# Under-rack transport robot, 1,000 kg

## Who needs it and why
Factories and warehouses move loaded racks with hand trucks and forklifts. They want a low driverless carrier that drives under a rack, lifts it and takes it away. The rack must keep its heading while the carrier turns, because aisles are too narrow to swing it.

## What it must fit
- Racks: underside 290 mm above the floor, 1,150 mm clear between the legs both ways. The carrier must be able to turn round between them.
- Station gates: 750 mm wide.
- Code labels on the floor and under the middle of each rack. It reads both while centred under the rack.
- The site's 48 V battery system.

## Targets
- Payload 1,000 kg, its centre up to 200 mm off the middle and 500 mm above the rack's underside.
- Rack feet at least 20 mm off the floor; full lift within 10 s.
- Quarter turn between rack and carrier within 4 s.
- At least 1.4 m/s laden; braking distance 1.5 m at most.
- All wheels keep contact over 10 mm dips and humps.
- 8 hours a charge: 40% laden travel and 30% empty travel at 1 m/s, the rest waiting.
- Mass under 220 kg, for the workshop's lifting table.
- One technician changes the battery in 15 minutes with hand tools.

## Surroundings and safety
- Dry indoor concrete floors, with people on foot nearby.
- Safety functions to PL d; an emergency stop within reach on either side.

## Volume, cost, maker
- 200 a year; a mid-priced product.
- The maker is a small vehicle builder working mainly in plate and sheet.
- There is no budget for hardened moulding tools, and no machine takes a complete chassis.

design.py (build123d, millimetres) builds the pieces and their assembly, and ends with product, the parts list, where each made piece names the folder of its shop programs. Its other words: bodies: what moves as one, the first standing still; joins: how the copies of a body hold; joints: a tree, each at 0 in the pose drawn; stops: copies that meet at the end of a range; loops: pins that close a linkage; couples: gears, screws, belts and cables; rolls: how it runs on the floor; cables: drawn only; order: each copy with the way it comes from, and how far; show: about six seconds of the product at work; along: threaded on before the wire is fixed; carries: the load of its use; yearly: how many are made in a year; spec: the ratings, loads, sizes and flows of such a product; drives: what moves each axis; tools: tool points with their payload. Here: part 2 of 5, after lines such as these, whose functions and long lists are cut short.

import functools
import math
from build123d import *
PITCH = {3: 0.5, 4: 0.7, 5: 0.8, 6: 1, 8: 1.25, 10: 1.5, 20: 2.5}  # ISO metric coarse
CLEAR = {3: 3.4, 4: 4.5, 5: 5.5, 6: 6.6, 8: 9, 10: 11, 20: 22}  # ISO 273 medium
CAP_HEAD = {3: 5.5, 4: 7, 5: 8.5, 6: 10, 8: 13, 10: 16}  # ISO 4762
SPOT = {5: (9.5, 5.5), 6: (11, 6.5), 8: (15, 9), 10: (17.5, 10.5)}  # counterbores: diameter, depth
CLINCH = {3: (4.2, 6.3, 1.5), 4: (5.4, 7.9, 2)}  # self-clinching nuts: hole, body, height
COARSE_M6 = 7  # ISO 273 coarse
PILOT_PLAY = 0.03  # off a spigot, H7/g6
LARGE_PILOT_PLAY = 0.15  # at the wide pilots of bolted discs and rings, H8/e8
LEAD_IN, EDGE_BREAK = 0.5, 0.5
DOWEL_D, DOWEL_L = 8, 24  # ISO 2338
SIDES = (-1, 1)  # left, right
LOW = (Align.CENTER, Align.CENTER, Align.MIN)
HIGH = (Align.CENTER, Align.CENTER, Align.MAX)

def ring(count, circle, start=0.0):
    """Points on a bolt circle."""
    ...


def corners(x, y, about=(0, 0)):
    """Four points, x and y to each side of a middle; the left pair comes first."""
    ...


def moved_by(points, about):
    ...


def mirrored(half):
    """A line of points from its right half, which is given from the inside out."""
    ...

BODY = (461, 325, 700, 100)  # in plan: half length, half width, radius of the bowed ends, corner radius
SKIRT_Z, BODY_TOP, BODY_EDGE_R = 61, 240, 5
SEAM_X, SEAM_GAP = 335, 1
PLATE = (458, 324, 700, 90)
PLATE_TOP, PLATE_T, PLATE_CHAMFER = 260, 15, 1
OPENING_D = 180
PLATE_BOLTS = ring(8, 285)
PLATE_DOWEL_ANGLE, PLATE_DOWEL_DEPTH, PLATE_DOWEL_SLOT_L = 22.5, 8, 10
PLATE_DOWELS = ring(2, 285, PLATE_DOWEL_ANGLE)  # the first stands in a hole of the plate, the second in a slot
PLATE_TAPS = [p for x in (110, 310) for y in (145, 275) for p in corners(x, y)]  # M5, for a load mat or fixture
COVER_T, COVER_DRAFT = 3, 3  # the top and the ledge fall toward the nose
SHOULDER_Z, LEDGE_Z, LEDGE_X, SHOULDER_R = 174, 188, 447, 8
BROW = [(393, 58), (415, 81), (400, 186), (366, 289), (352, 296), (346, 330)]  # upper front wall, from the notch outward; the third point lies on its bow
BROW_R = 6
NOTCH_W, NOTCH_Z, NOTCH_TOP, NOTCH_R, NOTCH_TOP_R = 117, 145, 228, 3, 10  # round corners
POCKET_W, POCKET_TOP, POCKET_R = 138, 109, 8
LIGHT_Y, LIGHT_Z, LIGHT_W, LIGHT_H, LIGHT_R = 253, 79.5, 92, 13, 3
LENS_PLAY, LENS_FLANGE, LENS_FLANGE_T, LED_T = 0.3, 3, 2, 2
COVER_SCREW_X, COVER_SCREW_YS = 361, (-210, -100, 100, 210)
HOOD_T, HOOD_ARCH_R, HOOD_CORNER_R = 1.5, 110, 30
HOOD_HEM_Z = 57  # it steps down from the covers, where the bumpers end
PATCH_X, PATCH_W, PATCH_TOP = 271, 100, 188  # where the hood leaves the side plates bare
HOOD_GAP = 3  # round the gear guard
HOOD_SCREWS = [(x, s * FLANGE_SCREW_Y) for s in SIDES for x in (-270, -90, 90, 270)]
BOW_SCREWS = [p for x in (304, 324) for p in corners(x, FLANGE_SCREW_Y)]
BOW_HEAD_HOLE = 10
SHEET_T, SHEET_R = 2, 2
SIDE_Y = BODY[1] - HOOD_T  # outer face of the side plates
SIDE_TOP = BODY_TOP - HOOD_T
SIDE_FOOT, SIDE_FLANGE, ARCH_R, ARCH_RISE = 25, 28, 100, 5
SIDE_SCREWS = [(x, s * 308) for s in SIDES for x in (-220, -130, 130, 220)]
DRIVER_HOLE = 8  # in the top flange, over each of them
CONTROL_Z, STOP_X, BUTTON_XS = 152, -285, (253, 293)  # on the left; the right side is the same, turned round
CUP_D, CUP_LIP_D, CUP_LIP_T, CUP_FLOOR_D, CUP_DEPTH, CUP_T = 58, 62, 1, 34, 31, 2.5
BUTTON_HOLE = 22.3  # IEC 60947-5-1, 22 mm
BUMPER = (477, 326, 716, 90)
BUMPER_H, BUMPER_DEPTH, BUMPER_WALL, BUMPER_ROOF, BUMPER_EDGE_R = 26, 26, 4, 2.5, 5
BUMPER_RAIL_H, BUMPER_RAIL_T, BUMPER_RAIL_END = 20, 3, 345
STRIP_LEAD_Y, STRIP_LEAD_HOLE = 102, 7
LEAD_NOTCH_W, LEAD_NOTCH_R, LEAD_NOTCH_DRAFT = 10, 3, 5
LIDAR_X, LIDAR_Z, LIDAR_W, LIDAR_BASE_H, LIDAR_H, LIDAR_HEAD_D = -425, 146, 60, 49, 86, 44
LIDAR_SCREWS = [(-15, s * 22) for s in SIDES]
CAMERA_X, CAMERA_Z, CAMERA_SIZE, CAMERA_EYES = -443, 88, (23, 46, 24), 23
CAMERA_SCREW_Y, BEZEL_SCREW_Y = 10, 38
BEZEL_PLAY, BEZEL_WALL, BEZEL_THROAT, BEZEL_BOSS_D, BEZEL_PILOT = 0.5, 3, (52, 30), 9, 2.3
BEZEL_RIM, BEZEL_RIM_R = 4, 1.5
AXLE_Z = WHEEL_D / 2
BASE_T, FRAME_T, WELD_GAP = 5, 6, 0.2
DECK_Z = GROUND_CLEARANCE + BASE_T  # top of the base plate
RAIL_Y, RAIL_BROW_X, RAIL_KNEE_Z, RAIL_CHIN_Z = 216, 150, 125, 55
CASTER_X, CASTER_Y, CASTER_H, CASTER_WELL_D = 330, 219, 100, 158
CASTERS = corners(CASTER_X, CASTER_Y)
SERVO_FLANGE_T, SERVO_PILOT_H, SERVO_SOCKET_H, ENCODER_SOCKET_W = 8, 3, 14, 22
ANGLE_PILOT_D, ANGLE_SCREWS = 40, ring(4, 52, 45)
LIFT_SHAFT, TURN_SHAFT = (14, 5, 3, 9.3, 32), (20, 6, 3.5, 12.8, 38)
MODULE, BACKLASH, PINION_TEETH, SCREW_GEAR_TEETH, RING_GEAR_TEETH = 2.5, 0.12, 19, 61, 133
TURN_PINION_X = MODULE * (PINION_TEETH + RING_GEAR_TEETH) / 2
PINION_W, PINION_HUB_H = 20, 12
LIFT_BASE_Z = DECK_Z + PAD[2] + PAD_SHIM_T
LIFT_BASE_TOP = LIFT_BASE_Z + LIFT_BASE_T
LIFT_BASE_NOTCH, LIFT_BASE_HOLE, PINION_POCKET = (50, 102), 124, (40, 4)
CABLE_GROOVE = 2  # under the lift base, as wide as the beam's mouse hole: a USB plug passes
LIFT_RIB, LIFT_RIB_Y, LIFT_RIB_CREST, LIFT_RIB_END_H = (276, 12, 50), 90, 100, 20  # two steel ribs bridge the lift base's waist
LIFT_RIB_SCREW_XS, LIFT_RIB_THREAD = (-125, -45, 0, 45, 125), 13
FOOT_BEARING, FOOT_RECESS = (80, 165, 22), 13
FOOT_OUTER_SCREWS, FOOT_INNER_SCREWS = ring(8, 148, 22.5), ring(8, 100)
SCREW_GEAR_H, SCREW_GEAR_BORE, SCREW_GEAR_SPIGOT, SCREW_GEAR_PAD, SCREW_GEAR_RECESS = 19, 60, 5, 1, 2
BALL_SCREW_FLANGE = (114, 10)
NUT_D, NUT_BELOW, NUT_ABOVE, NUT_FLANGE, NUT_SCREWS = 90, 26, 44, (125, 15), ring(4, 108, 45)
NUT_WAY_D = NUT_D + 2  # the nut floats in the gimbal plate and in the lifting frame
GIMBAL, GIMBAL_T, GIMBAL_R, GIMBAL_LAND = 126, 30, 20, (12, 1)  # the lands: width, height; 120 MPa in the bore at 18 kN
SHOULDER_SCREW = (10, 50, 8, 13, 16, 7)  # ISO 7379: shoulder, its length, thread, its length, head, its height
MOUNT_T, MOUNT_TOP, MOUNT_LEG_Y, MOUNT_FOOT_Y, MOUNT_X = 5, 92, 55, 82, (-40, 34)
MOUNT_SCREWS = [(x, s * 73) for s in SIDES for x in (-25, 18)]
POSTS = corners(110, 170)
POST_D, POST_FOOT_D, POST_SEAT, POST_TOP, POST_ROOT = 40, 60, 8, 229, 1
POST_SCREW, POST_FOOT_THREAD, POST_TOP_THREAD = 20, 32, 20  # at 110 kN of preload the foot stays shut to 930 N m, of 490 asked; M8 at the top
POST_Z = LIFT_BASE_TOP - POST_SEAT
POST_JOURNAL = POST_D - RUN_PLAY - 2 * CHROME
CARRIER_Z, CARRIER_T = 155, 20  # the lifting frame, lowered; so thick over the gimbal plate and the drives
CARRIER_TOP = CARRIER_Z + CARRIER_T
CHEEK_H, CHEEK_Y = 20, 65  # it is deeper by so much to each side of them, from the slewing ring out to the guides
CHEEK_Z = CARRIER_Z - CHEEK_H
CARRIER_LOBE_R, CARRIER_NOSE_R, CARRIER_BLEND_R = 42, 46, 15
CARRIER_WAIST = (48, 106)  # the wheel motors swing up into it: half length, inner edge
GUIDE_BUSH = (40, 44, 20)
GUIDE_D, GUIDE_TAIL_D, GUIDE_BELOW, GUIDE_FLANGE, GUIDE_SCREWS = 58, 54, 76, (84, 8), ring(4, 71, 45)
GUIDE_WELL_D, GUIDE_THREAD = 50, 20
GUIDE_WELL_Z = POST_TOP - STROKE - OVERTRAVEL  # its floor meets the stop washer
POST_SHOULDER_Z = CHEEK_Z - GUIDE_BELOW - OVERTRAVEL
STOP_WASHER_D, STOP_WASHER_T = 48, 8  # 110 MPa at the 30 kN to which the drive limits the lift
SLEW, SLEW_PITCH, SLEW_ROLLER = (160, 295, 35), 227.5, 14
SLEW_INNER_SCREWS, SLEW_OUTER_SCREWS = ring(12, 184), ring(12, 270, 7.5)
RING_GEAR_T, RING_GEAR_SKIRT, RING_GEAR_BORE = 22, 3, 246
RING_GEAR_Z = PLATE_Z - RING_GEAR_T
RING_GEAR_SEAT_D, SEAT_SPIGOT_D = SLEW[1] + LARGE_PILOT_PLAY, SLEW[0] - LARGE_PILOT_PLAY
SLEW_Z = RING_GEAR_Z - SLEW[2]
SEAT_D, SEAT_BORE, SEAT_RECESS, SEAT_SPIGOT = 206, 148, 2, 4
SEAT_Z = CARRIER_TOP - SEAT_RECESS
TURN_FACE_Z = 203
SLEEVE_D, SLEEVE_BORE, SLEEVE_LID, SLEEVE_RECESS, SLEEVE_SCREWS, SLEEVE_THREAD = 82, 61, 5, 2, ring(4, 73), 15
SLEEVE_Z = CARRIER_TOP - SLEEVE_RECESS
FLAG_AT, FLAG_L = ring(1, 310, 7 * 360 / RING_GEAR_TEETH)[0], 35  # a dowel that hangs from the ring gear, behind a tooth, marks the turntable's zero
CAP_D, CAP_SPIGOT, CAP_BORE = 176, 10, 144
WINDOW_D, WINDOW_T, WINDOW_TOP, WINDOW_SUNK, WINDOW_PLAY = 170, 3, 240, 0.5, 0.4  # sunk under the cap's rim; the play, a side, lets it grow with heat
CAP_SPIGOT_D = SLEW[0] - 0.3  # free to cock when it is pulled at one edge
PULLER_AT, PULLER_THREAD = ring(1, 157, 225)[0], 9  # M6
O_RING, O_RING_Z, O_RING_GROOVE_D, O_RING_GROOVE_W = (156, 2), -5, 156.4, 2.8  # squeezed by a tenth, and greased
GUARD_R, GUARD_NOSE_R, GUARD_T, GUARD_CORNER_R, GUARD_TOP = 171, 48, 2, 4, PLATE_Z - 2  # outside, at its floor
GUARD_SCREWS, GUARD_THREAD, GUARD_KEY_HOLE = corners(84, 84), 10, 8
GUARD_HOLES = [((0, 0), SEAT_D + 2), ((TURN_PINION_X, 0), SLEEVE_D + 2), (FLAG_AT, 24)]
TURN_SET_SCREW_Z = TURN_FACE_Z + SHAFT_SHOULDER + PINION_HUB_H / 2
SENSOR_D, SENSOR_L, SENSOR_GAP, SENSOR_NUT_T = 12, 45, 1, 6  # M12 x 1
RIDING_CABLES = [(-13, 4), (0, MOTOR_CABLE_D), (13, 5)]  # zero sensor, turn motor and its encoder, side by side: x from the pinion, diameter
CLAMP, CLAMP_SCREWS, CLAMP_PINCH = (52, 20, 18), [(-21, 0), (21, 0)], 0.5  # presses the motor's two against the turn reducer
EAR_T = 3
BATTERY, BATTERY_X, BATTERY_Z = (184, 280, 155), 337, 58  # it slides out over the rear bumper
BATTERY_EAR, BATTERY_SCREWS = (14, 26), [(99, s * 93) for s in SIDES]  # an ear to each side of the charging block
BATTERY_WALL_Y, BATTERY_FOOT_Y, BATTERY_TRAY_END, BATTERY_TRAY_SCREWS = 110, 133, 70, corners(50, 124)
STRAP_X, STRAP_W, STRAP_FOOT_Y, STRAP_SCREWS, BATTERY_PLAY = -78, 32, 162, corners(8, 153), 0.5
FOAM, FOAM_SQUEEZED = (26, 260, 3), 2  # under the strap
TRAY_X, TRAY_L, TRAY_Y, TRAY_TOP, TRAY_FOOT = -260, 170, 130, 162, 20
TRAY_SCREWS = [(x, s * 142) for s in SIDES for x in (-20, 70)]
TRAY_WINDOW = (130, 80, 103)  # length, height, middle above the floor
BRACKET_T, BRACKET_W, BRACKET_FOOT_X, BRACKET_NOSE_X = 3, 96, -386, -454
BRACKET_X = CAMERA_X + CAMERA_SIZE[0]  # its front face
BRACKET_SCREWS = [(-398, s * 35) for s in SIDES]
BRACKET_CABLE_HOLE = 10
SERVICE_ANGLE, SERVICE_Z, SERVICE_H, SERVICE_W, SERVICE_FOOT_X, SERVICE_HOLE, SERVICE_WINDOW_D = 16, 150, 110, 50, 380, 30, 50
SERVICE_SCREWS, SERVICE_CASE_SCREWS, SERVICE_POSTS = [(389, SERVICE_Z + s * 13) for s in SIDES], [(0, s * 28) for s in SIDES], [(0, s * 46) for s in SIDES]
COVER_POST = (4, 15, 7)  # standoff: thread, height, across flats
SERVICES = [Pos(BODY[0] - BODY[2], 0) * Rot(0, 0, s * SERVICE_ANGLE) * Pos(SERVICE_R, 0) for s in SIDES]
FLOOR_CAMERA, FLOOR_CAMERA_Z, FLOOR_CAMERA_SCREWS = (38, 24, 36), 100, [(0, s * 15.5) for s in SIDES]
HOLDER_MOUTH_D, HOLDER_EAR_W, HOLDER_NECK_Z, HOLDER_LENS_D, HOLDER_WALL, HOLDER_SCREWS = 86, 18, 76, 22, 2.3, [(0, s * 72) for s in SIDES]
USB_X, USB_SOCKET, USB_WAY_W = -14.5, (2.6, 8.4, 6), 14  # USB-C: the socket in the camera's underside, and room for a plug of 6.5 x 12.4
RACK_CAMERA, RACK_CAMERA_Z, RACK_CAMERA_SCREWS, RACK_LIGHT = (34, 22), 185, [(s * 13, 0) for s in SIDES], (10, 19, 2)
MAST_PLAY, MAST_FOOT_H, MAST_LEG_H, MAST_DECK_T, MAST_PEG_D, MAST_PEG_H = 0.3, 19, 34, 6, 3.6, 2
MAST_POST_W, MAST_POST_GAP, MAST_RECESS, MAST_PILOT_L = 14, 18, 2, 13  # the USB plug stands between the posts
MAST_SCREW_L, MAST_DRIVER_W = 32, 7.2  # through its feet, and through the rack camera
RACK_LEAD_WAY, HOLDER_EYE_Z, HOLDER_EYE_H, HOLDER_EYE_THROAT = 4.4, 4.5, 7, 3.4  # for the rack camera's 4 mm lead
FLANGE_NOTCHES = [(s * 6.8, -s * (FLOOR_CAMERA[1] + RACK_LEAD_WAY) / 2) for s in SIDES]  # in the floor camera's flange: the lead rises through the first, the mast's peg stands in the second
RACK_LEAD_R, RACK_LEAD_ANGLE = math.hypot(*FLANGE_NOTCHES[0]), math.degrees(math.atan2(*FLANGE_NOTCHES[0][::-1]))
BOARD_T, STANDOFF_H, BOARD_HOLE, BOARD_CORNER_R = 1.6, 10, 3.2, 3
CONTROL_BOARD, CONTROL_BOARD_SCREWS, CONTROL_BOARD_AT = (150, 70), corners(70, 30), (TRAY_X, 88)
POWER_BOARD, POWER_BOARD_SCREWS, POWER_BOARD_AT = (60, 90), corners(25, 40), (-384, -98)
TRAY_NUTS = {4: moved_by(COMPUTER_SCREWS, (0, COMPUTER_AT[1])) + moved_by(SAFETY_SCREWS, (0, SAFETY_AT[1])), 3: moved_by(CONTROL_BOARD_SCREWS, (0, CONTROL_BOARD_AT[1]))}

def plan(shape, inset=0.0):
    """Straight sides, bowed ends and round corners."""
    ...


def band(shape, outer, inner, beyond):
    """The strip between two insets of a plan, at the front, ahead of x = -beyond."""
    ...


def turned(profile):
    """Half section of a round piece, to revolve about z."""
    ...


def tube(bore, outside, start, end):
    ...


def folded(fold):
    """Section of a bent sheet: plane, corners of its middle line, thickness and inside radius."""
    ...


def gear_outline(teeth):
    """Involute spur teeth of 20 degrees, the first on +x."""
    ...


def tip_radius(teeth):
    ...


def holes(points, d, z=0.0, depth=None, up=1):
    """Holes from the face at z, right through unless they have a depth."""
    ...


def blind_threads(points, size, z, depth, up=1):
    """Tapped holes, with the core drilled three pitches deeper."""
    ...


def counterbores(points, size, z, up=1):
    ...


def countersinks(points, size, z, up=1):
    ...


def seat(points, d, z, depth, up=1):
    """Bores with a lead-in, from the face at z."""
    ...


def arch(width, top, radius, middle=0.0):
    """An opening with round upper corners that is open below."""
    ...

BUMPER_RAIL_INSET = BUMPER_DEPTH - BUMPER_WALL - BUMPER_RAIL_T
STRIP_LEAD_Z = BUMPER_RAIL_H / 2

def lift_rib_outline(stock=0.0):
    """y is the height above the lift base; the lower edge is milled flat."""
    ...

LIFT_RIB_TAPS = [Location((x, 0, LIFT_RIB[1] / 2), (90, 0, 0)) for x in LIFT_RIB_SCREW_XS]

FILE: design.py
def make_lift_rib():
    with BuildPart() as rib:
        extrude(lift_rib_outline(), LIFT_RIB[1])
        with Locations(*LIFT_RIB_TAPS):
            Cylinder(6 / 2, LIFT_RIB_THREAD, align=HIGH, mode=Mode.SUBTRACT)
            Cylinder((6 - PITCH[6]) / 2, LIFT_RIB_THREAD + 3 * PITCH[6], align=HIGH, mode=Mode.SUBTRACT)
    return rib.part


POST_L, POST_FOOT_L = POST_TOP - POST_Z, POST_SHOULDER_Z - POST_Z
POST_PROFILE = [(0, 0), ((POST_FOOT_D - PILOT_PLAY) / 2, 0, LEAD_IN), ((POST_FOOT_D - PILOT_PLAY) / 2, POST_FOOT_L, LEAD_IN), (POST_JOURNAL / 2, POST_FOOT_L, POST_ROOT), (POST_JOURNAL / 2, POST_L, 1), (0, POST_L)]


def make_guide_post():
    with BuildPart() as post:
        revolve(turned(POST_PROFILE), Axis.Z)
        blind_threads([(0, 0)], POST_SCREW, 0, POST_FOOT_THREAD, up=-1)
        blind_threads([(0, 0)], 8, POST_L, POST_TOP_THREAD)
    return post.part


GUIDE_H = CARRIER_TOP - CHEEK_Z
GUIDE_PROFILE = [(GUIDE_BUSH[1] / 2, -GUIDE_BELOW, 1), (GUIDE_TAIL_D / 2, -GUIDE_BELOW, 1), (GUIDE_TAIL_D / 2, -GUIDE_FLANGE[1]), (GUIDE_FLANGE[0] / 2, -GUIDE_FLANGE[1], LEAD_IN), (GUIDE_FLANGE[0] / 2, 0, LEAD_IN),
                 ((GUIDE_D - PILOT_PLAY) / 2, 0), ((GUIDE_D - PILOT_PLAY) / 2, GUIDE_H, 1), (GUIDE_WELL_D / 2, GUIDE_H, LEAD_IN), (GUIDE_WELL_D / 2, GUIDE_WELL_Z - CHEEK_Z), (GUIDE_BUSH[1] / 2, GUIDE_WELL_Z - CHEEK_Z, LEAD_IN)]


def make_guide_housing():
    with BuildPart() as housing:
        revolve(turned(GUIDE_PROFILE), Axis.Z)
        holes(GUIDE_SCREWS, CLEAR[6])
    return housing.part


def make_stop_washer():
    with BuildPart() as washer:
        Cylinder(STOP_WASHER_D / 2, STOP_WASHER_T, align=LOW)
        countersinks([(0, 0)], 8, STOP_WASHER_T)
    return washer.part


def gimbal_outline():
    with BuildSketch() as outline:
        RectangleRounded(GIMBAL, GIMBAL, GIMBAL_R)
    return outline.sketch


def make_gimbal_plate():
    """Two lands below rock on the nut's flange, two across them carry the lifting frame: the nut takes thrust, and no tilt."""
    width, height = GIMBAL_LAND
    with BuildPart() as plate:
        extrude(gimbal_outline(), GIMBAL_T)
        for z, turn in ((height / 2, 0), (GIMBAL_T - height / 2, 90)):
            with Locations((0, 0, z)):
                with PolarLocations((GIMBAL + width) / 2, 2, turn):
                    Box(GIMBAL, GIMBAL, height, mode=Mode.SUBTRACT)
        holes([(0, 0)], NUT_WAY_D)
        holes(NUT_SCREWS, SHOULDER_SCREW[0] + 1)
    return plate.part


SCREW_GEAR_PROFILE = [(SCREW_GEAR_BORE / 2, -SCREW_GEAR_SPIGOT, LEAD_IN), ((FOOT_BEARING[0] - PILOT_PLAY) / 2, -SCREW_GEAR_SPIGOT, 1), ((FOOT_BEARING[0] - PILOT_PLAY) / 2, 0), (BALL_SCREW_FLANGE[0] / 2, 0),
                      (BALL_SCREW_FLANGE[0] / 2, SCREW_GEAR_PAD), (tip_radius(SCREW_GEAR_TEETH), SCREW_GEAR_PAD, LEAD_IN), (tip_radius(SCREW_GEAR_TEETH), SCREW_GEAR_H, LEAD_IN),
                      (BALL_SCREW_FLANGE[0] / 2, SCREW_GEAR_H, LEAD_IN), (BALL_SCREW_FLANGE[0] / 2, SCREW_GEAR_H - SCREW_GEAR_RECESS), (SCREW_GEAR_BORE / 2, SCREW_GEAR_H - SCREW_GEAR_RECESS, LEAD_IN)]


def make_screw_gear():
    with BuildPart() as gear:
        revolve(turned(SCREW_GEAR_PROFILE), Axis.Z)
        extrude(gear_outline(SCREW_GEAR_TEETH), 2 * SCREW_GEAR_H, both=True, mode=Mode.INTERSECT)
        holes(FOOT_INNER_SCREWS, CLEAR[6])
    return gear.part


def pinion_profile(shaft):
    bore, hub, tip = shaft[0] / 2, shaft[4] / 2, tip_radius(PINION_TEETH)
    return [(bore, -PINION_HUB_H, LEAD_IN), (hub, -PINION_HUB_H, LEAD_IN), (hub, 0), (tip, 0, LEAD_IN), (tip, PINION_W, LEAD_IN), (bore, PINION_W, LEAD_IN)]


def make_pinion(shaft):
    _, key, _, keyway_to, hub = shaft
    with BuildPart() as pinion:
        revolve(turned(pinion_profile(shaft)), Axis.Z)
        extrude(gear_outline(PINION_TEETH), 2 * PINION_W, both=True, mode=Mode.INTERSECT)
        Box(keyway_to, key, 4 * PINION_W, align=(Align.MIN, Align.CENTER, Align.CENTER), mode=Mode.SUBTRACT)
        with Locations(Location((0, 0, -PINION_HUB_H / 2), (0, 90, 0))):  # M5 set screw over the key
            Cylinder(5 / 2, hub, align=LOW, mode=Mode.SUBTRACT)
    return pinion.part


def make_lift_pinion():
    return make_pinion(LIFT_SHAFT)


def make_turn_pinion():
    return make_pinion(TURN_SHAFT)


MOUNT_H = MOUNT_TOP - LIFT_BASE_TOP
MOUNT_FOLD = (Plane.YZ, [(-MOUNT_FOOT_Y, MOUNT_T / 2), (-MOUNT_LEG_Y, MOUNT_T / 2), (-MOUNT_LEG_Y, MOUNT_H - MOUNT_T / 2), (MOUNT_LEG_Y, MOUNT_H - MOUNT_T / 2), (MOUNT_LEG_Y, MOUNT_T / 2), (MOUNT_FOOT_Y, MOUNT_T / 2)], MOUNT_T, MOUNT_T)


def make_lift_drive_mount():
    with BuildPart() as mount:
        extrude(Pos(MOUNT_X[0], 0, 0) * folded(MOUNT_FOLD), MOUNT_X[1] - MOUNT_X[0], dir=(1, 0, 0))
        holes([(0, 0)], ANGLE_PILOT_D + WELD_GAP)
        countersinks(ANGLE_SCREWS, 5, MOUNT_H - MOUNT_T, up=-1)
        holes(MOUNT_SCREWS, COARSE_M6)  # wide, to set the backlash
    return mount.part


def carrier_outline():
    (x, y), (half, inner) = POSTS[-1], CARRIER_WAIST
    with BuildSketch() as outline:
        Polygon((-x, -y), (x, -y), (TURN_PINION_X + CARRIER_NOSE_R - CARRIER_LOBE_R, 0), (x, y), (-x, y), align=None)
        offset(amount=CARRIER_LOBE_R)
        with Locations(*[(0, s * (inner + y)) for s in SIDES]):
            Rectangle(2 * half, 2 * y, mode=Mode.SUBTRACT)
        fillet(outline.vertices().filter_by_position(Axis.X, -half - 1, half + 1), CARRIER_BLEND_R)
    return outline.sketch


CARRIER_GUIDE_SCREWS = [p for post in POSTS for p in moved_by(GUIDE_SCREWS, post)]
CHEEK_X = POSTS[-1][0] + CARRIER_LOBE_R + 2  # behind it the turn motor hangs close under the frame


def make_lifting_frame():
    """Milled from a thick plate; z = 0 is the floor of the channel between its cheeks."""
    with BuildPart() as frame:
        extrude(Pos(0, 0, -CHEEK_H) * carrier_outline(), GUIDE_H, dir=(0, 0, 1))
        Box(2 * BODY[0], 2 * CHEEK_Y, CHEEK_H, align=HIGH, mode=Mode.SUBTRACT)
        with Locations((CHEEK_X, 0)):
            Box(BODY[0], 2 * BODY[1], CHEEK_H, align=(Align.MIN, Align.CENTER, Align.MAX), mode=Mode.SUBTRACT)
        seat([(0, 0)], NUT_WAY_D, 0, CARRIER_T, up=-1)
        seat(POSTS, GUIDE_D, -CHEEK_H, GUIDE_H, up=-1)
        seat([(TURN_PINION_X, 0)], SLEEVE_BORE, 0, CARRIER_T, up=-1)
        seat([(0, 0)], SEAT_D, CARRIER_T, SEAT_RECESS)
        seat([(TURN_PINION_X, 0)], SLEEVE_D, CARRIER_T, SLEEVE_RECESS)
        holes(SLEW_INNER_SCREWS, CLEAR[10])
        holes(SLEW_INNER_SCREWS, SPOT[10][0], -CHEEK_H, CHEEK_H + SPOT[10][1], up=-1)
        counterbores(moved_by(SLEEVE_SCREWS, (TURN_PINION_X, 0)), 5, 0, up=-1)
        holes(NUT_SCREWS, SHOULDER_SCREW[0] + 1)
        blind_threads(CARRIER_GUIDE_SCREWS, 6, -CHEEK_H, GUIDE_THREAD, up=-1)
        holes([FLAG_AT], SENSOR_D)
        blind_threads(GUARD_SCREWS, 4, CARRIER_T, GUARD_THREAD)
    return frame.part


# ================================================================ turntable
SEAT_H = SLEW_Z - SEAT_Z
SEAT_PROFILE = [(SEAT_BORE / 2, 0, LEAD_IN), ((SEAT_D - LARGE_PILOT_PLAY) / 2, 0, LEAD_IN), ((SEAT_D - LARGE_PILOT_PLAY) / 2, SEAT_H, LEAD_IN), (SEAT_SPIGOT_D / 2, SEAT_H),
                (SEAT_SPIGOT_D / 2, SEAT_H + SEAT_SPIGOT, LEAD_IN), (SEAT_BORE / 2, SEAT_H + SEAT_SPIGOT, LEAD_IN)]


def make_bearing_seat():
    with BuildPart() as ring_seat:
        revolve(turned(SEAT_PROFILE), Axis.Z)
        holes(SLEW_INNER_SCREWS, CLEAR[10])
    return ring_seat.part


RING_GEAR_PROFILE = [(RING_GEAR_BORE / 2, 0, LEAD_IN), (RING_GEAR_SEAT_D / 2, 0), (RING_GEAR_SEAT_D / 2, -RING_GEAR_SKIRT, LEAD_IN), (tip_radius(RING_GEAR_TEETH), -RING_GEAR_SKIRT),
                     (tip_radius(RING_GEAR_TEETH), RING_GEAR_T), (RING_GEAR_BORE / 2, RING_GEAR_T, LEAD_IN)]


def make_ring_gear():
    with BuildPart() as gear:
        extrude(Pos(0, 0, -RING_GEAR_SKIRT) * gear_outline(RING_GEAR_TEETH), RING_GEAR_T + RING_GEAR_SKIRT, dir=(0, 0, 1))
        seat([(0, 0)], RING_GEAR_BORE, RING_GEAR_T, RING_GEAR_T)
        seat([(0, 0)], RING_GEAR_BORE, 0, RING_GEAR_T, up=-1)
        seat([(0, 0)], RING_GEAR_SEAT_D, -RING_GEAR_SKIRT, RING_GEAR_SKIRT, up=-1)
        holes(SLEW_OUTER_SCREWS, 10)
        holes(PLATE_BOLTS, 8)
        holes([*PLATE_DOWELS, FLAG_AT], DOWEL_D)
    return gear.part


SLEEVE_H, SLEEVE_FOOT_D = TURN_FACE_Z - SLEEVE_Z, SLEEVE_D - PILOT_PLAY
SLEEVE_PROFILE = [(SLEEVE_BORE / 2, 0, LEAD_IN), (SLEEVE_FOOT_D / 2, 0, 0.3), (SLEEVE_FOOT_D / 2, SLEEVE_H + SLEEVE_LID, 1), (ANGLE_PILOT_D / 2, SLEEVE_H + SLEEVE_LID), (ANGLE_PILOT_D / 2, SLEEVE_H, LEAD_IN), (SLEEVE_BORE / 2, SLEEVE_H)]


def make_turn_drive_mount():
    """Its foot is piloted in the lifting frame, and its lid alone pilots the reducer."""
    with BuildPart() as sleeve:
        revolve(turned(SLEEVE_PROFILE), Axis.Z)
        countersinks(ANGLE_SCREWS, 5, SLEEVE_H + SLEEVE_LID)
        blind_threads(SLEEVE_SCREWS, 5, 0, SLEEVE_THREAD, up=-1)
    return sleeve.part


def dowel_slot():
    """Along the line between the top plate's dowels: it takes the torque, and leaves their distance free."""
    with BuildSketch() as slot:
        with Locations(PLATE_DOWELS[1]):
            SlotOverall(PLATE_DOWEL_SLOT_L, DOWEL_D, rotation=PLATE_DOWEL_ANGLE)
    return slot.sketch


def make_top_plate():
    with BuildPart() as plate:
        extrude(plan(PLATE), PLATE_T)
        Hole(OPENING_D / 2)
        chamfer(plate.edges().group_by(Axis.Z)[-1], PLATE_CHAMFER)
        chamfer(plate.edges().group_by(Axis.Z)[0], EDGE_BREAK)
        holes(PLATE_BOLTS, CLEAR[8])
        seat(PLATE_BOLTS, SPOT[8][0], PLATE_T, SPOT[8][1])
        seat(PLATE_TAPS, 5, PLATE_T, PLATE_T)
        holes(PLATE_DOWELS[:1], DOWEL_D, 0, PLATE_DOWEL_DEPTH, up=-1)
        with Locations((*PLATE_DOWELS[0], PLATE_DOWEL_DEPTH)):  # the drill's point
            Cone(DOWEL_D / 2, 0, 0.3 * DOWEL_D, align=LOW, mode=Mode.SUBTRACT)
        extrude(dowel_slot(), PLATE_DOWEL_DEPTH, mode=Mode.SUBTRACT)
    return plate.part


CAP_H, CAP_LEDGE, CAP_REBATE_D = WINDOW_TOP + WINDOW_SUNK - RING_GEAR_Z, WINDOW_TOP - WINDOW_T - RING_GEAR_Z, WINDOW_D + 2 * WINDOW_PLAY
CAP_PROFILE = [(CAP_BORE / 2, CAP_LEDGE, EDGE_BREAK), (CAP_BORE / 2, -CAP_SPIGOT, EDGE_BREAK), (CAP_SPIGOT_D / 2, -CAP_SPIGOT, 2), (CAP_SPIGOT_D / 2, 0), (CAP_D / 2, 0, LEAD_IN), (CAP_D / 2, CAP_H, 1),
               (CAP_REBATE_D / 2, CAP_H, LEAD_IN), (CAP_REBATE_D / 2, CAP_LEDGE)]

def make_centre_cap():
    """With its window it keeps dirt off the ball screw and the rack camera. An O-ring holds it in the slewing ring's bore; for greasing, an M6 knob pulls it out through the plate."""
    with BuildPart() as cap:
        revolve(turned(CAP_PROFILE), Axis.Z)
        revolve(tube(O_RING_GROOVE_D, SLEW[0], O_RING_Z - O_RING_GROOVE_W / 2, O_RING_Z + O_RING_GROOVE_W / 2), Axis.Z, mode=Mode.SUBTRACT)
        blind_threads([PULLER_AT], 6, CAP_LEDGE, PULLER_THREAD)
    return cap.part


def make_cap_window():
    """Clear, hard-coated polycarbonate sheet: the rack camera looks up through it."""
    with BuildPart() as window:
        Cylinder(WINDOW_D / 2, WINDOW_T, align=LOW)
        chamfer(window.edges().group_by(Axis.Z)[-1], EDGE_BREAK)
        seat([PULLER_AT], CLEAR[6], WINDOW_T, WINDOW_T)
    return window.part


DRAFT_SLOPE = math.tan(math.radians(COVER_DRAFT))
GUARD_H = GUARD_TOP - CARRIER_TOP
GUARD_KEY_Z = TURN_SET_SCREW_Z - CARRIER_TOP
GUARD_KEY_PLACE = Location((TURN_PINION_X + GUARD_NOSE_R + GUARD_KEY_Z * DRAFT_SLOPE, 0, GUARD_KEY_Z), (0, 90, 0))


def guard_plan(grow):
    """An egg round the ring gear and its pinion."""
    cos = (GUARD_R - GUARD_NOSE_R) / TURN_PINION_X
    large, small = ([(x + r * cos, s * r * math.sqrt(1 - cos ** 2)) for s in SIDES] for x, r in ((0, GUARD_R + grow), (TURN_PINION_X, GUARD_NOSE_R + grow)))
    with BuildSketch() as egg:
        with BuildLine():
            ThreePointArc(large[1], (-GUARD_R - grow, 0), large[0])
            ThreePointArc(small[0], (TURN_PINION_X + GUARD_NOSE_R + grow, 0), small[1])
            for ends in zip(large, small):
                Line(*ends)
        make_face()
    return egg.sketch


def guard_form(inset, overrun=0.0):
    """The guard's shape, solid; with the wall's thickness as inset it is the forming tool."""
    with BuildPart() as form:
        extrude(Pos(0, 0, GUARD_H + overrun) * guard_plan((GUARD_H + overrun) * DRAFT_SLOPE - inset), GUARD_H + overrun - inset, dir=(0, 0, -1), taper=COVER_DRAFT)
        fillet(form.edges().group_by(Axis.Z)[0], GUARD_CORNER_R - inset)
    return form.part


def make_gear_guard():
    """Rides on the lifting frame, closes the hood's opening over the whole stroke and catches grease."""
    with BuildPart() as guard:
        add(guard_form(0))
        add(guard_form(GUARD_T, 1), mode=Mode.SUBTRACT)
        for point, d in GUARD_HOLES:
            holes([point], d)
        holes(GUARD_SCREWS, CLEAR[4])
        with Locations(GUARD_KEY_PLACE):  # for the key of the pinion's set screw
            Cylinder(GUARD_KEY_HOLE / 2, 4 * GUARD_T, mode=Mode.SUBTRACT)
    return guard.part


# ================================================================ covers
COVER_END = SEAM_X + SEAM_GAP


def falling(x, z):
    """The plane through (x, z) that falls toward the front by the covers' draft."""
    return Plane(Location((x, 0, z), (0, -COVER_DRAFT, 0)))


def brow_plan(inset):
    """Plan of the front cover above the ledge, set back so that the lidar sees to both sides."""
    right, left = [(-x, y) for x, y in BROW], [(-x, -y) for x, y in BROW]
    with BuildSketch() as brow:
        with BuildLine():
            Polyline(left[1], left[0], right[0], right[1])
            for side in (left, right):
                ThreePointArc(*side[1:4])
                Polyline(*side[3:], (0, side[-1][1]))
            Line((0, left[-1][1]), (0, right[-1][1]))
        make_face()
        add(plan(BODY), mode=Mode.INTERSECT)
        fillet(brow.vertices().filter_by_position(Axis.X, -BODY[0], -COVER_END), BROW_R)
        if inset:
            offset(amount=-inset)
    return brow.sketch


def roofed(outline, inset, bottom):
    """An upright body under the covers' falling top, its edge rounded."""
    with BuildPart() as body:
        extrude(Pos(0, 0, bottom) * outline, 2 * BODY_TOP, dir=(0, 0, 1))
        split(bisect_by=falling(-COVER_END, BODY_TOP).offset(-inset), keep=Keep.BOTTOM)
        fillet(body.faces().sort_by(Axis.Z)[-1].edges(), BODY_EDGE_R - inset)
    return body.part


@functools.cache
def front_form(inset, overrun=0.0):
    """The front cover's shape, solid; with the wall's thickness as inset it is the forming tool."""
    shoulder, rise = SHOULDER_Z - inset * math.tan(math.radians(22.5)), 2 * (LEDGE_Z - SHOULDER_Z)
    with BuildPart() as form:
        extrude(Pos(0, 0, SKIRT_Z - overrun) * plan(BODY, inset), shoulder + rise - SKIRT_Z + overrun, dir=(0, 0, 1))
        chamfer(form.edges().group_by(Axis.Z)[-1], rise)
        split(bisect_by=falling(-LEDGE_X, LEDGE_Z).offset(-inset), keep=Keep.BOTTOM)
        split(bisect_by=Plane.YZ.offset(-PATCH_X), keep=Keep.BOTTOM)
        fillet([e for e in form.edges() if e.center().X < -PATCH_X - 1 and e.bounding_box().size.Z < rise / 4 and e.center().Z > SKIRT_Z], SHOULDER_R - inset)
        add(roofed(brow_plan(inset), inset, SHOULDER_Z - LIGHT_H))
        split(bisect_by=Plane.YZ.offset(overrun - COVER_END), keep=Keep.BOTTOM)
    return form.part


@functools.cache
def rear_form(inset, overrun=0.0):
    with BuildPart() as form:
        add(roofed(plan(BODY, inset), inset, SKIRT_Z - overrun))
        split(bisect_by=Plane.YZ.offset(overrun - COVER_END), keep=Keep.BOTTOM)
    return form.part


def light_slot(grow=0.0):
    with BuildSketch() as slot:
        RectangleRounded(LIGHT_W + 2 * grow, LIGHT_H + 2 * grow, LIGHT_R + grow)
    return slot.sketch


def lidar_notch():
    with BuildSketch() as notch:
        with Locations((0, NOTCH_Z)):
            Rectangle(NOTCH_W, NOTCH_TOP - NOTCH_Z, align=(Align.CENTER, Align.MIN))
        fillet(notch.vertices().group_by(Axis.Y)[0], NOTCH_R)
        fillet(notch.vertices().group_by(Axis.Y)[-1], NOTCH_TOP_R)
    return notch.sketch


COVER_SCREW_PLACES = [Location(falling(-COVER_END, BODY_TOP)) * Pos(COVER_END - COVER_SCREW_X, y, 0) for y in COVER_SCREW_YS]


def make_front_cover():
    with BuildPart() as cover:
        add(front_form(0))
        add(front_form(COVER_T, LIGHT_R), mode=Mode.SUBTRACT)
        with BuildSketch(Plane.YZ.offset(-COVER_END)):
            add(lidar_notch())
            add(arch(POCKET_W, POCKET_TOP, POCKET_R))
            with Locations(*[(s * LIGHT_Y, LIGHT_Z) for s in SIDES]):
                add(light_slot())
        extrude(amount=-BODY[0], mode=Mode.SUBTRACT)
        with Locations(*COVER_SCREW_PLACES):
            Hole(CLEAR[4] / 2, 2 * COVER_T)
    return cover.part


SERVICE_FACE = Location((0, 0, SERVICE_Z), (0, 90, 90))  # a service bracket's outer face; y runs upward
REAR_COVER_SCREW_PLACES = [Rot(0, 0, 180) * place * SERVICE_FACE * Pos(*p, COVER_POST[1] + COVER_T) for place in SERVICES for p in SERVICE_POSTS]
SERVICE_WINDOWS = [(s * round(BODY[2] * math.sin(math.radians(SERVICE_ANGLE))), SERVICE_Z) for s in SIDES]


def make_rear_cover():
    """Drawn at the front, and turned round. It comes off from outside, with the plate and the hood in place."""
    with BuildPart() as cover:
        add(rear_form(0))
        add(rear_form(COVER_T, LIGHT_R), mode=Mode.SUBTRACT)
        with BuildSketch(Plane.YZ.offset(-COVER_END)):  # for the charging contacts, the isolator and the service socket
            add(arch(POCKET_W, POCKET_TOP, POCKET_R))
            with Locations(*SERVICE_WINDOWS):
                Circle(SERVICE_WINDOW_D / 2)
        extrude(amount=-BODY[0], mode=Mode.SUBTRACT)
        with Locations(*REAR_COVER_SCREW_PLACES):
            Hole(CLEAR[4] / 2, 2 * COVER_T)
    return cover.part


HOOD_FOLD = (Plane.YZ, [(-SIDE_Y - HOOD_T / 2, HOOD_HEM_Z), (-SIDE_Y - HOOD_T / 2, BODY_TOP - HOOD_T / 2), (SIDE_Y + HOOD_T / 2, BODY_TOP - HOOD_T / 2), (SIDE_Y + HOOD_T / 2, HOOD_HEM_Z)], HOOD_T, BODY_EDGE_R - HOOD_T)


def wheel_arch(radius, rise=0.0):
    with BuildSketch() as opening:
        with Locations((0, AXLE_Z + rise)):
            Circle(radius)
            Rectangle(2 * radius, AXLE_Z, align=(Align.CENTER, Align.MAX))
    return opening.sketch


def make_hood():
    with BuildPart() as hood:
        extrude(folded(HOOD_FOLD), SEAM_X, both=True)
        with BuildSketch(Plane.XZ) as side:
            with Locations((0, HOOD_HEM_Z)):
                Rectangle(2 * SEAM_X, BODY_TOP, align=(Align.CENTER, Align.MIN))
            add(wheel_arch(HOOD_ARCH_R), mode=Mode.SUBTRACT)
            for s in SIDES:
                add(arch(PATCH_W, PATCH_TOP, HOOD_CORNER_R, s * PATCH_X), mode=Mode.SUBTRACT)
            fillet(side.vertices().group_by(Axis.Y)[0].filter_by_position(Axis.X, -PATCH_X, PATCH_X), HOOD_CORNER_R - 2)
        extrude(amount=BODY[0], both=True, mode=Mode.INTERSECT)
        extrude(guard_plan(round(GUARD_H * DRAFT_SLOPE + HOOD_GAP, 1)), BODY_TOP, dir=(0, 0, 1), mode=Mode.SUBTRACT)
        holes(HOOD_SCREWS, CLEAR[4])
        holes(BOW_SCREWS, BOW_HEAD_HOLE)
    return hood.part


SIDE_FOLD = (Plane.YZ, [(SIDE_FOOT - SIDE_Y, DECK_Z + SHEET_T / 2), (SHEET_T / 2 - SIDE_Y, DECK_Z + SHEET_T / 2), (SHEET_T / 2 - SIDE_Y, SIDE_TOP - SHEET_T / 2), (SIDE_FLANGE - SIDE_Y, SIDE_TOP - SHEET_T / 2)], SHEET_T, SHEET_R)


def left_of(points):
    return [p for p in points if p[1] < 0]


def make_side_plate():
    with BuildPart() as plate:
        extrude(folded(SIDE_FOLD), SEAM_X, both=True)
        with BuildSketch(Plane.XZ):
            add(wheel_arch(ARCH_R, ARCH_RISE))
            with Locations((STOP_X, CONTROL_Z)):
                Circle(CUP_D / 2)
            with Locations(*[(x, CONTROL_Z) for x in BUTTON_XS]):
                Circle(BUTTON_HOLE / 2)
        extrude(amount=BODY[0], mode=Mode.SUBTRACT)
        holes(left_of(HOOD_SCREWS), CLINCH[4][0], SIDE_TOP, SHEET_T)
        holes(left_of(BOW_SCREWS), CLEAR[4], SIDE_TOP, SHEET_T)
        holes(left_of(SIDE_SCREWS), DRIVER_HOLE, SIDE_TOP, SHEET_T)
        holes(left_of(SIDE_SCREWS), CLEAR[4], DECK_Z, SHEET_T, up=-1)
    return plate.part


BOW_WEB_X, BOW_WEB_H, BOW_NOSE_X, BOW_Y, BOW_NOSE_Y = 290, 20, 372, 316, 235
BOW_Z = SIDE_TOP - 1.5 * SHEET_T
FRONT_BOW_SCREWS = [p for p in BOW_SCREWS if p[0] < 0]
BOW_KINK_X = COVER_END + (BODY_TOP - (COVER_T + SHEET_T / 2) / math.cos(math.radians(COVER_DRAFT)) - BOW_Z) / DRAFT_SLOPE
BOW_FOLD = (Plane.XZ, [(-BOW_WEB_X, BOW_Z - BOW_WEB_H), (-BOW_WEB_X, BOW_Z), (-BOW_KINK_X, BOW_Z), (-BOW_NOSE_X, BOW_Z - (BOW_NOSE_X - BOW_KINK_X) * DRAFT_SLOPE)], SHEET_T, SHEET_R)


def make_cover_bow():
    """Ties the side plates together and carries an end cover."""
    with BuildPart() as bow:
        extrude(folded(BOW_FOLD), BOW_Y, both=True)
        with Locations(*[(-SEAM_X - BOW_NOSE_X / 2, s * BOW_Y, BOW_Z) for s in SIDES]):
            Box(BOW_NOSE_X, 2 * (BOW_Y - BOW_NOSE_Y), BOW_WEB_H, mode=Mode.SUBTRACT)
        holes(FRONT_BOW_SCREWS, CLINCH[4][0])
        with Locations(*COVER_SCREW_PLACES):
            Hole(CLINCH[4][0] / 2, 3 * COVER_T)
    return bow.part


def lead_notch():
    """In the bumper's inner wall, for the contact strip's lead; its flanks lean for the mould."""
    with BuildSketch(Plane.YZ.offset(BUMPER_RAIL_INSET - BUMPER[0])) as notch:
        with Locations((STRIP_LEAD_Y, 0)):
            Trapezoid(LEAD_NOTCH_W, STRIP_LEAD_Z + STRIP_LEAD_HOLE / 2, 90 - LEAD_NOTCH_DRAFT, align=(Align.CENTER, Align.MIN))
        fillet(notch.vertices().group_by(Axis.Y)[-1], LEAD_NOTCH_R)
    return notch.sketch


def make_bumper():
    """Hollow from below: it hooks over its rail, its wall lies on the contact strip, and its thin roof folds.

    It is the last guard: the lidar's field stops the robot from speed, and the safety controller holds reversing to 0.1 m/s.
    """
    with BuildPart() as bumper:
        extrude(plan(BUMPER), BUMPER_H)
        fillet(bumper.edges().group_by(Axis.Z)[-1], BUMPER_EDGE_R)
        extrude(band(BUMPER, -1, BUMPER_DEPTH, COVER_END), BUMPER_H, mode=Mode.INTERSECT)
        extrude(band(BUMPER, BUMPER_WALL, BUMPER_DEPTH - BUMPER_WALL, COVER_END + BUMPER_WALL), BUMPER_RAIL_H, mode=Mode.SUBTRACT)
        extrude(band(BUMPER, BUMPER_WALL, BUMPER_RAIL_INSET, COVER_END + BUMPER_WALL), BUMPER_H - BUMPER_ROOF, mode=Mode.SUBTRACT)
        extrude(lead_notch(), BUMPER_DEPTH, mode=Mode.SUBTRACT)
    return bumper.part


def make_camera_bezel():
    width, height = POCKET_W - 2 * BEZEL_PLAY, POCKET_TOP - SKIRT_Z - BEZEL_PLAY
    middle, mouth_x, rim_x = SKIRT_Z + height / 2, 2 * COVER_T + 1 - BODY[0], BEZEL_RIM + BEZEL_RIM_R - BODY[0]
    with BuildPart() as bezel:
        with BuildSketch(Plane.YZ.offset(mouth_x)):
            with Locations((0, middle)):
                RectangleRounded(width, height, POCKET_R - BEZEL_PLAY)
        mouth = extrude(amount=-3 * COVER_T).faces().sort_by(Axis.X)[-1]
        with BuildSketch(Plane.YZ.offset(CAMERA_X + 2 * BEZEL_WALL)):
            with Locations((0, CAMERA_Z)):
                RectangleRounded(BEZEL_THROAT[0] + 4 * BEZEL_WALL, BEZEL_THROAT[1] + 2 * BEZEL_WALL, 5)
        add(mouth)
        loft()
        with Locations(*[Location((BRACKET_X, s * BEZEL_SCREW_Y, CAMERA_Z), (0, 90, 0)) for s in SIDES]):
            Cylinder(BEZEL_BOSS_D / 2, BRACKET_X - mouth_x, align=HIGH)
            Cylinder(BEZEL_PILOT / 2, 12, align=HIGH, mode=Mode.SUBTRACT)
        with BuildSketch(Plane.YZ.offset(rim_x)) as opening:
            with Locations((0, middle)):
                RectangleRounded(width - 2 * BEZEL_RIM, height - 2 * BEZEL_RIM, POCKET_R - BEZEL_PLAY - BEZEL_RIM)
        with BuildSketch(Plane.YZ.offset(CAMERA_X)):
            with Locations((0, CAMERA_Z)):
                RectangleRounded(*BEZEL_THROAT, 3)
        loft(mode=Mode.SUBTRACT)
        extrude(opening.sketch, -BODY[0], mode=Mode.SUBTRACT)
        with Locations((CAMERA_X, 0, CAMERA_Z)):
            Box(CAMERA_SIZE[0], CAMERA_SIZE[1] + 1, CAMERA_SIZE[2] + 1, mode=Mode.SUBTRACT)
        extrude(plan(BODY), BODY_TOP, mode=Mode.INTERSECT)
        fillet(max(bezel.faces().filter_by(GeomType.CYLINDER), key=lambda face: face.area).edges(), BEZEL_RIM_R)
    return bezel.part


CUP_PROFILE = [(BUTTON_HOLE / 2, -CUP_DEPTH - CUP_T), (CUP_FLOOR_D / 2 + CUP_T, -CUP_DEPTH - CUP_T), (CUP_D / 2 - WELD_GAP, -2 * SHEET_T), (CUP_D / 2 - WELD_GAP, 0), (CUP_LIP_D / 2, 0), (CUP_LIP_D / 2, CUP_LIP_T),
               (CUP_D / 2 - CUP_T / 2, CUP_LIP_T), (CUP_FLOOR_D / 2, -CUP_DEPTH), (BUTTON_HOLE / 2, -CUP_DEPTH)]


def make_stop_cup():
    with BuildPart() as cup:
        revolve(turned(CUP_PROFILE), Axis.Z)
    return cup.part


def light_layer(outer, inner, grow):
    """What lies behind a light's slot between two insets of the body, about z = 0."""
    with BuildPart() as layer:
        extrude(band(BODY, outer, inner, COVER_END), LIGHT_H, both=True)
        extrude(Plane.YZ * Pos(LIGHT_Y, 0) * light_slot(grow), -BODY[0], mode=Mode.INTERSECT)
    return layer.part


def make_light_lens():
    with BuildPart() as lens:
        add(light_layer(0, COVER_T, -LENS_PLAY))
        add(light_layer(COVER_T, COVER_T + LENS_FLANGE_T, LENS_FLANGE))
    return lens.part


# ================================================================ trays, brackets and boards
BRACKET_FOLD = (Plane.XZ, [(BRACKET_FOOT_X, DECK_Z + BRACKET_T / 2), (BRACKET_X + BRACKET_T / 2, DECK_Z + BRACKET_T / 2), (BRACKET_X + BRACKET_T / 2, LIDAR_Z - BRACKET_T / 2), (BRACKET_NOSE_X, LIDAR_Z - BRACKET_T / 2)], BRACKET_T, BRACKET_T)
BRACKET_WEB_SCREWS = [s * y for y in (CAMERA_SCREW_Y, BEZEL_SCREW_Y) for s in SIDES]


def make_sensor_bracket():
    with BuildPart() as bracket:
        extrude(folded(BRACKET_FOLD), BRACKET_W / 2, both=True)
        holes(BRACKET_SCREWS + moved_by(LIDAR_SCREWS, (LIDAR_X, 0)), CLEAR[4])
        with BuildSketch(Plane.YZ):
            with Locations(*[(y, CAMERA_Z) for y in BRACKET_WEB_SCREWS]):
                Circle(CLEAR[3] / 2)
            with Locations((0, CAMERA_Z)):
                Circle(BRACKET_CABLE_HOLE / 2)
        extrude(amount=-BODY[0], mode=Mode.SUBTRACT)
    return bracket.part


TRAY_FOLD = (Plane.YZ, mirrored([(TRAY_Y - SHEET_T / 2, TRAY_TOP - SHEET_T / 2), (TRAY_Y - SHEET_T / 2, DECK_Z + SHEET_T / 2), (TRAY_Y + TRAY_FOOT, DECK_Z + SHEET_T / 2)]), SHEET_T, SHEET_R)


def make_electronics_tray():
    with BuildPart() as tray:
        extrude(folded(TRAY_FOLD), TRAY_L / 2, both=True)
        with BuildSketch(Plane.XZ):
            with Locations((0, TRAY_WINDOW[2])):
                RectangleRounded(*TRAY_WINDOW[:2], 15)
        extrude(amount=BODY[0], both=True, mode=Mode.SUBTRACT)
        holes(TRAY_SCREWS, CLEAR[4])
        holes(moved_by(CASTERS[::2], (-TRAY_X, 0)), CASTER_WELL_D)  # the front casters swing past its feet
        for size, points in TRAY_NUTS.items():
            holes(points, CLINCH[size][0], TRAY_TOP, SHEET_T)
    return tray.part


BATTERY_RISE = BATTERY_Z - DECK_Z
BATTERY_TRAY_FOLD = (Plane.YZ, mirrored([(BATTERY_WALL_Y, BATTERY_RISE - SHEET_T / 2), (BATTERY_WALL_Y, SHEET_T / 2), (BATTERY_FOOT_Y, SHEET_T / 2)]), SHEET_T, SHEET_R)
STRAP_Y, STRAP_H = BATTERY[1] / 2 + BATTERY_PLAY + SHEET_T / 2, BATTERY_RISE + BATTERY[2] + FOAM_SQUEEZED
STRAP_FOLD = (Plane.YZ, mirrored([(STRAP_Y, STRAP_H + SHEET_T / 2), (STRAP_Y, SHEET_T / 2), (STRAP_FOOT_Y, SHEET_T / 2)]), SHEET_T, SHEET_R)


def battery_ears():
    with BuildSketch() as ears:
        with Locations(*[(BATTERY[0] / 2, y) for _, y in BATTERY_SCREWS]):
            RectangleRounded(2 * BATTERY_EAR[0], BATTERY_EAR[1], 3)
    return ears.sketch


def make_battery_tray():
    """A bridge as high as the bumper, between the rear casters; its two tongues take the screws of the battery's ears."""
    with BuildPart() as tray:
        extrude(Pos(-BATTERY[0] / 2, 0, 0) * folded(BATTERY_TRAY_FOLD), BATTERY[0] / 2 + BATTERY_TRAY_END, dir=(1, 0, 0))
        with BuildSketch(Plane.XY.offset(BATTERY_RISE)):
            Rectangle(BATTERY[0], 2 * BATTERY_SCREWS[1][1] + BATTERY_EAR[1])
            add(battery_ears())
        extrude(amount=-SHEET_T)
        holes(BATTERY_TRAY_SCREWS, CLEAR[4])
        holes(BATTERY_SCREWS, CLINCH[4][0])
    return tray.part


def make_battery_strap():
    """A hoop under which the battery's nose slides."""
    with BuildPart() as strap:
        extrude(folded(STRAP_FOLD), STRAP_W / 2, both=True)
        holes(STRAP_SCREWS, CLEAR[5])
    return strap.part


def service_line():
    """The middle line of the right bracket, in plan: along its face to the rail's outer side."""
    y, angle = RAIL_Y + FRAME_T + BRACKET_T / 2, math.radians(SERVICE_ANGLE)
    edge = (SERVICES[1] * Pos(-BRACKET_T / 2, -SERVICE_W / 2)).position
    return [(edge.X, edge.Y), (edge.X - (y - edge.Y) * math.tan(angle), y), (SERVICE_FOOT_X, y)]


SERVICE_FOLD = (Plane.XY.offset(SERVICE_Z), service_line(), BRACKET_T, BRACKET_T)
SERVICE_FOOT_HOLES = [Location((x, RAIL_Y + FRAME_T + BRACKET_T, z), (-90, 0, 0)) for x, z in SERVICE_SCREWS]


def make_service_bracket():
    """Carries the service socket or, turned over, the isolator, and two posts for the rear cover."""
    with BuildPart() as bracket:
        extrude(folded(SERVICE_FOLD), SERVICE_H / 2, both=True)
        with Locations(*SERVICE_FOOT_HOLES):
            Hole(CLEAR[4] / 2, BRACKET_T)
        with BuildSketch(Plane(SERVICES[1] * SERVICE_FACE)):
            Circle(SERVICE_HOLE / 2)
            for points, d in ((SERVICE_CASE_SCREWS, CLEAR[4]), (SERVICE_POSTS, COVER_POST[0])):
                with Locations(*points):
                    Circle(d / 2)
        extrude(amount=-BRACKET_T, mode=Mode.SUBTRACT)
    return bracket.part


HOLDER_Z = LIFT_BASE_Z - EAR_T
HOLDER_H, HOLDER_NECK, HOLDER_RING_H = FLOOR_CAMERA_Z - HOLDER_Z, HOLDER_NECK_Z - HOLDER_Z, 10
HOLDER_PROFILE = [(HOLDER_MOUTH_D / 2 - HOLDER_WALL, 0), (HOLDER_MOUTH_D / 2, 0), (HOLDER_MOUTH_D / 2, EAR_T), (HOLDER_MOUTH_D / 2 - 1, EAR_T), (FLOOR_CAMERA[0] / 2, HOLDER_NECK), (FLOOR_CAMERA[0] / 2, HOLDER_H),
                  (HOLDER_LENS_D / 2, HOLDER_H), (HOLDER_LENS_D / 2, HOLDER_H - HOLDER_RING_H), (FLOOR_CAMERA[0] / 2 - HOLDER_WALL, HOLDER_NECK)]


def holder_flange(grow=0.0):
    """The funnel's mouth with its two ears."""
    with BuildSketch() as flange:
        Circle(HOLDER_MOUTH_D / 2 + grow)
        SlotCenterToCenter(math.dist(*HOLDER_SCREWS), HOLDER_EAR_W + 2 * grow, rotation=90)
    return flange.sketch


def lead_way(start, end):
    """A slot for the rack camera's lead, between two distances from the axis."""
    with BuildSketch() as way:
        with PolarLocations((start + end) / 2, 1, RACK_LEAD_ANGLE):
            SlotCenterToCenter(end - start, RACK_LEAD_WAY)
    return way.sketch


def make_camera_holder():
    """A funnel that stands still inside the foot bearing, the gear and the screw. With both cameras on it, it goes in and out from below,
    through the base plate; a step on each ear centres it in the lift base. The floor camera's lead is plugged through the funnel's mouth."""
    with BuildPart() as holder:
        extrude(holder_flange(), 2 * EAR_T)
        revolve(tube(LIFT_BASE_HOLE - 2 * WELD_GAP, 2 * LIFT_BASE_HOLE, EAR_T, 2 * EAR_T), Axis.Z, mode=Mode.SUBTRACT)
        holes([(0, 0)], HOLDER_MOUTH_D - 2 * HOLDER_WALL)
        revolve(turned(HOLDER_PROFILE), Axis.Z)
        holes(HOLDER_SCREWS, CLEAR[4])
        holes(FLOOR_CAMERA_SCREWS, BEZEL_PILOT, HOLDER_H, HOLDER_RING_H + 1)
        with Locations((0, 0, HOLDER_NECK)):  # for the plug, right into the lens's bore
            Box(HOLDER_MOUTH_D, USB_WAY_W, HOLDER_H, align=(Align.MAX, Align.CENTER, Align.MIN), mode=Mode.SUBTRACT)
        Box(HOLDER_MOUTH_D, USB_WAY_W, EAR_T + CABLE_GROOVE, align=(Align.MAX, Align.CENTER, Align.MIN), mode=Mode.SUBTRACT)  # open below: it lifts off the lead
        with BuildSketch(Plane.YZ.rotated((0, 0, RACK_LEAD_ANGLE))):  # the rack camera's lead snaps into an eye, which holds it off the base plate's edge
            with Locations((0, HOLDER_EYE_Z)):
                SlotOverall(HOLDER_EYE_H, RACK_LEAD_WAY, rotation=90)
                Rectangle(HOLDER_EYE_THROAT, HOLDER_EYE_Z, align=(Align.CENTER, Align.MAX))
        extrude(amount=HOLDER_MOUTH_D, mode=Mode.SUBTRACT)
        extrude(lead_way(0, RACK_LEAD_R), HOLDER_H, mode=Mode.SUBTRACT)  # it rises through the neck, behind a wall that keeps it off the screw
    return holder.part


MAST_Z = FLOOR_CAMERA_Z + EAR_T
MAST_H = RACK_CAMERA_Z - MAST_Z


def make_camera_mast():
    """Two legs straddle the floor camera and share its screws; two posts on their deck carry the rack camera.
    A groove in one leg keeps its lead off the turning screw."""
    (d, across, _), (lead_x, lead_y) = FLOOR_CAMERA, FLANGE_NOTCHES[0]
    with BuildPart() as mast:
        Cylinder(d / 2, MAST_LEG_H + MAST_DECK_T, align=LOW)
        Box(d, across + 2 * MAST_PLAY, MAST_LEG_H, align=LOW, mode=Mode.SUBTRACT)
        with BuildSketch():
            with Locations((lead_x, lead_y / 2)):
                SlotCenterToCenter(lead_y, RACK_LEAD_WAY, rotation=90)
            Circle(USB_WAY_W / 2)
        extrude(amount=MAST_H, mode=Mode.SUBTRACT)
        with Locations(*[(x, y + math.copysign(d - MAST_DRIVER_W, y) / 2, MAST_FOOT_H) for x, y in FLOOR_CAMERA_SCREWS]):  # for the screws and their driver
            Box(MAST_DRIVER_W, d, MAST_H, align=LOW, mode=Mode.SUBTRACT)
        holes(FLOOR_CAMERA_SCREWS, CLEAR[3])
        with BuildSketch(Plane.XY.offset(MAST_LEG_H + MAST_DECK_T)):
            Circle(d / 2)
            Rectangle(2 * d, MAST_POST_W, mode=Mode.INTERSECT)
            Rectangle(MAST_POST_GAP, d, mode=Mode.SUBTRACT)
        extrude(amount=MAST_H + MAST_RECESS - MAST_LEG_H - MAST_DECK_T)
        seat([(0, 0)], RACK_CAMERA[0] + 2 * MAST_PLAY, MAST_H + MAST_RECESS, MAST_RECESS)
        holes(RACK_CAMERA_SCREWS, BEZEL_PILOT, MAST_H, MAST_PILOT_L)
        with Locations(FLANGE_NOTCHES[1]):
            Cylinder(MAST_PEG_D / 2, MAST_PEG_H, align=HIGH)
        chamfer(mast.edges().group_by(Axis.Z)[0], LEAD_IN)
    return mast.part


def make_cable_clamp():
    """The turn motor's two cables lie in its grooves, which are a little shallower than they are thick: the stroke doesn't work on their plugs."""
    with BuildPart() as clamp:
        with BuildSketch():
            RectangleRounded(*CLAMP[:2], 3)
        extrude(amount=-CLAMP[2])
        with BuildSketch(Plane.XZ):
            for x, d in RIDING_CABLES[1:]:
                with Locations((x, CLAMP_PINCH)):
                    SlotOverall(2 * d, d, rotation=90)
        extrude(amount=CLAMP[1], both=True, mode=Mode.SUBTRACT)
        holes(CLAMP_SCREWS, CLEAR[4])
    return clamp.part


def bare_board(size, screws):
    with BuildPart() as board:
        with BuildSketch():
            RectangleRounded(*size, BOARD_CORNER_R)
        extrude(amount=BOARD_T)
        holes(screws, BOARD_HOLE)
    return board.part


def make_control_board():
    return bare_board(CONTROL_BOARD, CONTROL_BOARD_SCREWS)


def make_power_board():
    return bare_board(POWER_BOARD, POWER_BOARD_SCREWS)

# ================================================================ bought: drives
def servo_section(servo):
    """Square with its corners relieved for the flange screws."""
    frame, _, circle, screw, *_ = servo
    with BuildSketch() as section:
        RectangleRounded(frame, frame, 0.12 * frame)
        relief = 2 * (frame / 2 - circle / math.sqrt(8) + CAP_HEAD[screw] / 2 + 1)
        with Locations(*corners(frame / 2, frame / 2)):
            RectangleRounded(relief, relief, CAP_HEAD[screw] / 2, mode=Mode.SUBTRACT)
    return section.sketch


def servo_sockets(servo):
    """How far the power socket and the encoder socket lie behind the flange; both look toward -x."""
    stator, brake, encoder = servo[6:]
    return stator + brake - 8, stator + brake + encoder / 2


def make_servo_stator(servo):
    frame, pilot, circle, screw, shaft, _, length, *_ = servo
    with BuildPart() as stator:
        with BuildSketch():
            RectangleRounded(frame, frame, 0.12 * frame)
        extrude(amount=-SERVO_FLANGE_T)
        extrude(servo_section(servo), -length)
        Cylinder((pilot - PILOT_PLAY) / 2, SERVO_PILOT_H, align=LOW)
        holes(ring(4, circle, 45), CLEAR[screw])
        holes([(0, 0)], shaft + 0.1)
        holes([(0, 0)], frame / 2 + 1, -14, length - 24)
    return stator.part


def make_servo_rotor(servo):
    frame, _, _, _, shaft, out, stator, brake, encoder = servo
    tail = -stator - brake - encoder / 2
    with BuildPart() as rotor:
        revolve(turned([(0, tail), (shaft / 2, tail), (shaft / 2, 10.1 - stator), (frame / 4, 10.1 - stator), (frame / 4, -14.1), (shaft / 2, -14.1), (shaft / 2, out, LEAD_IN), (0, out)]), Axis.Z)
    return rotor.part


def make_servo_brake(servo):
    frame, _, _, _, shaft, _, stator, length, _ = servo
    with BuildPart() as brake:
        extrude(Pos(0, 0, -stator) * servo_section(servo), -length)
        with Locations((-frame / 2, 0, -servo_sockets(servo)[0])):
            Box(2 * SERVO_SOCKET_H, 20, 16)
        holes([(0, 0)], shaft + 0.4, -stator, length)
    return brake.part
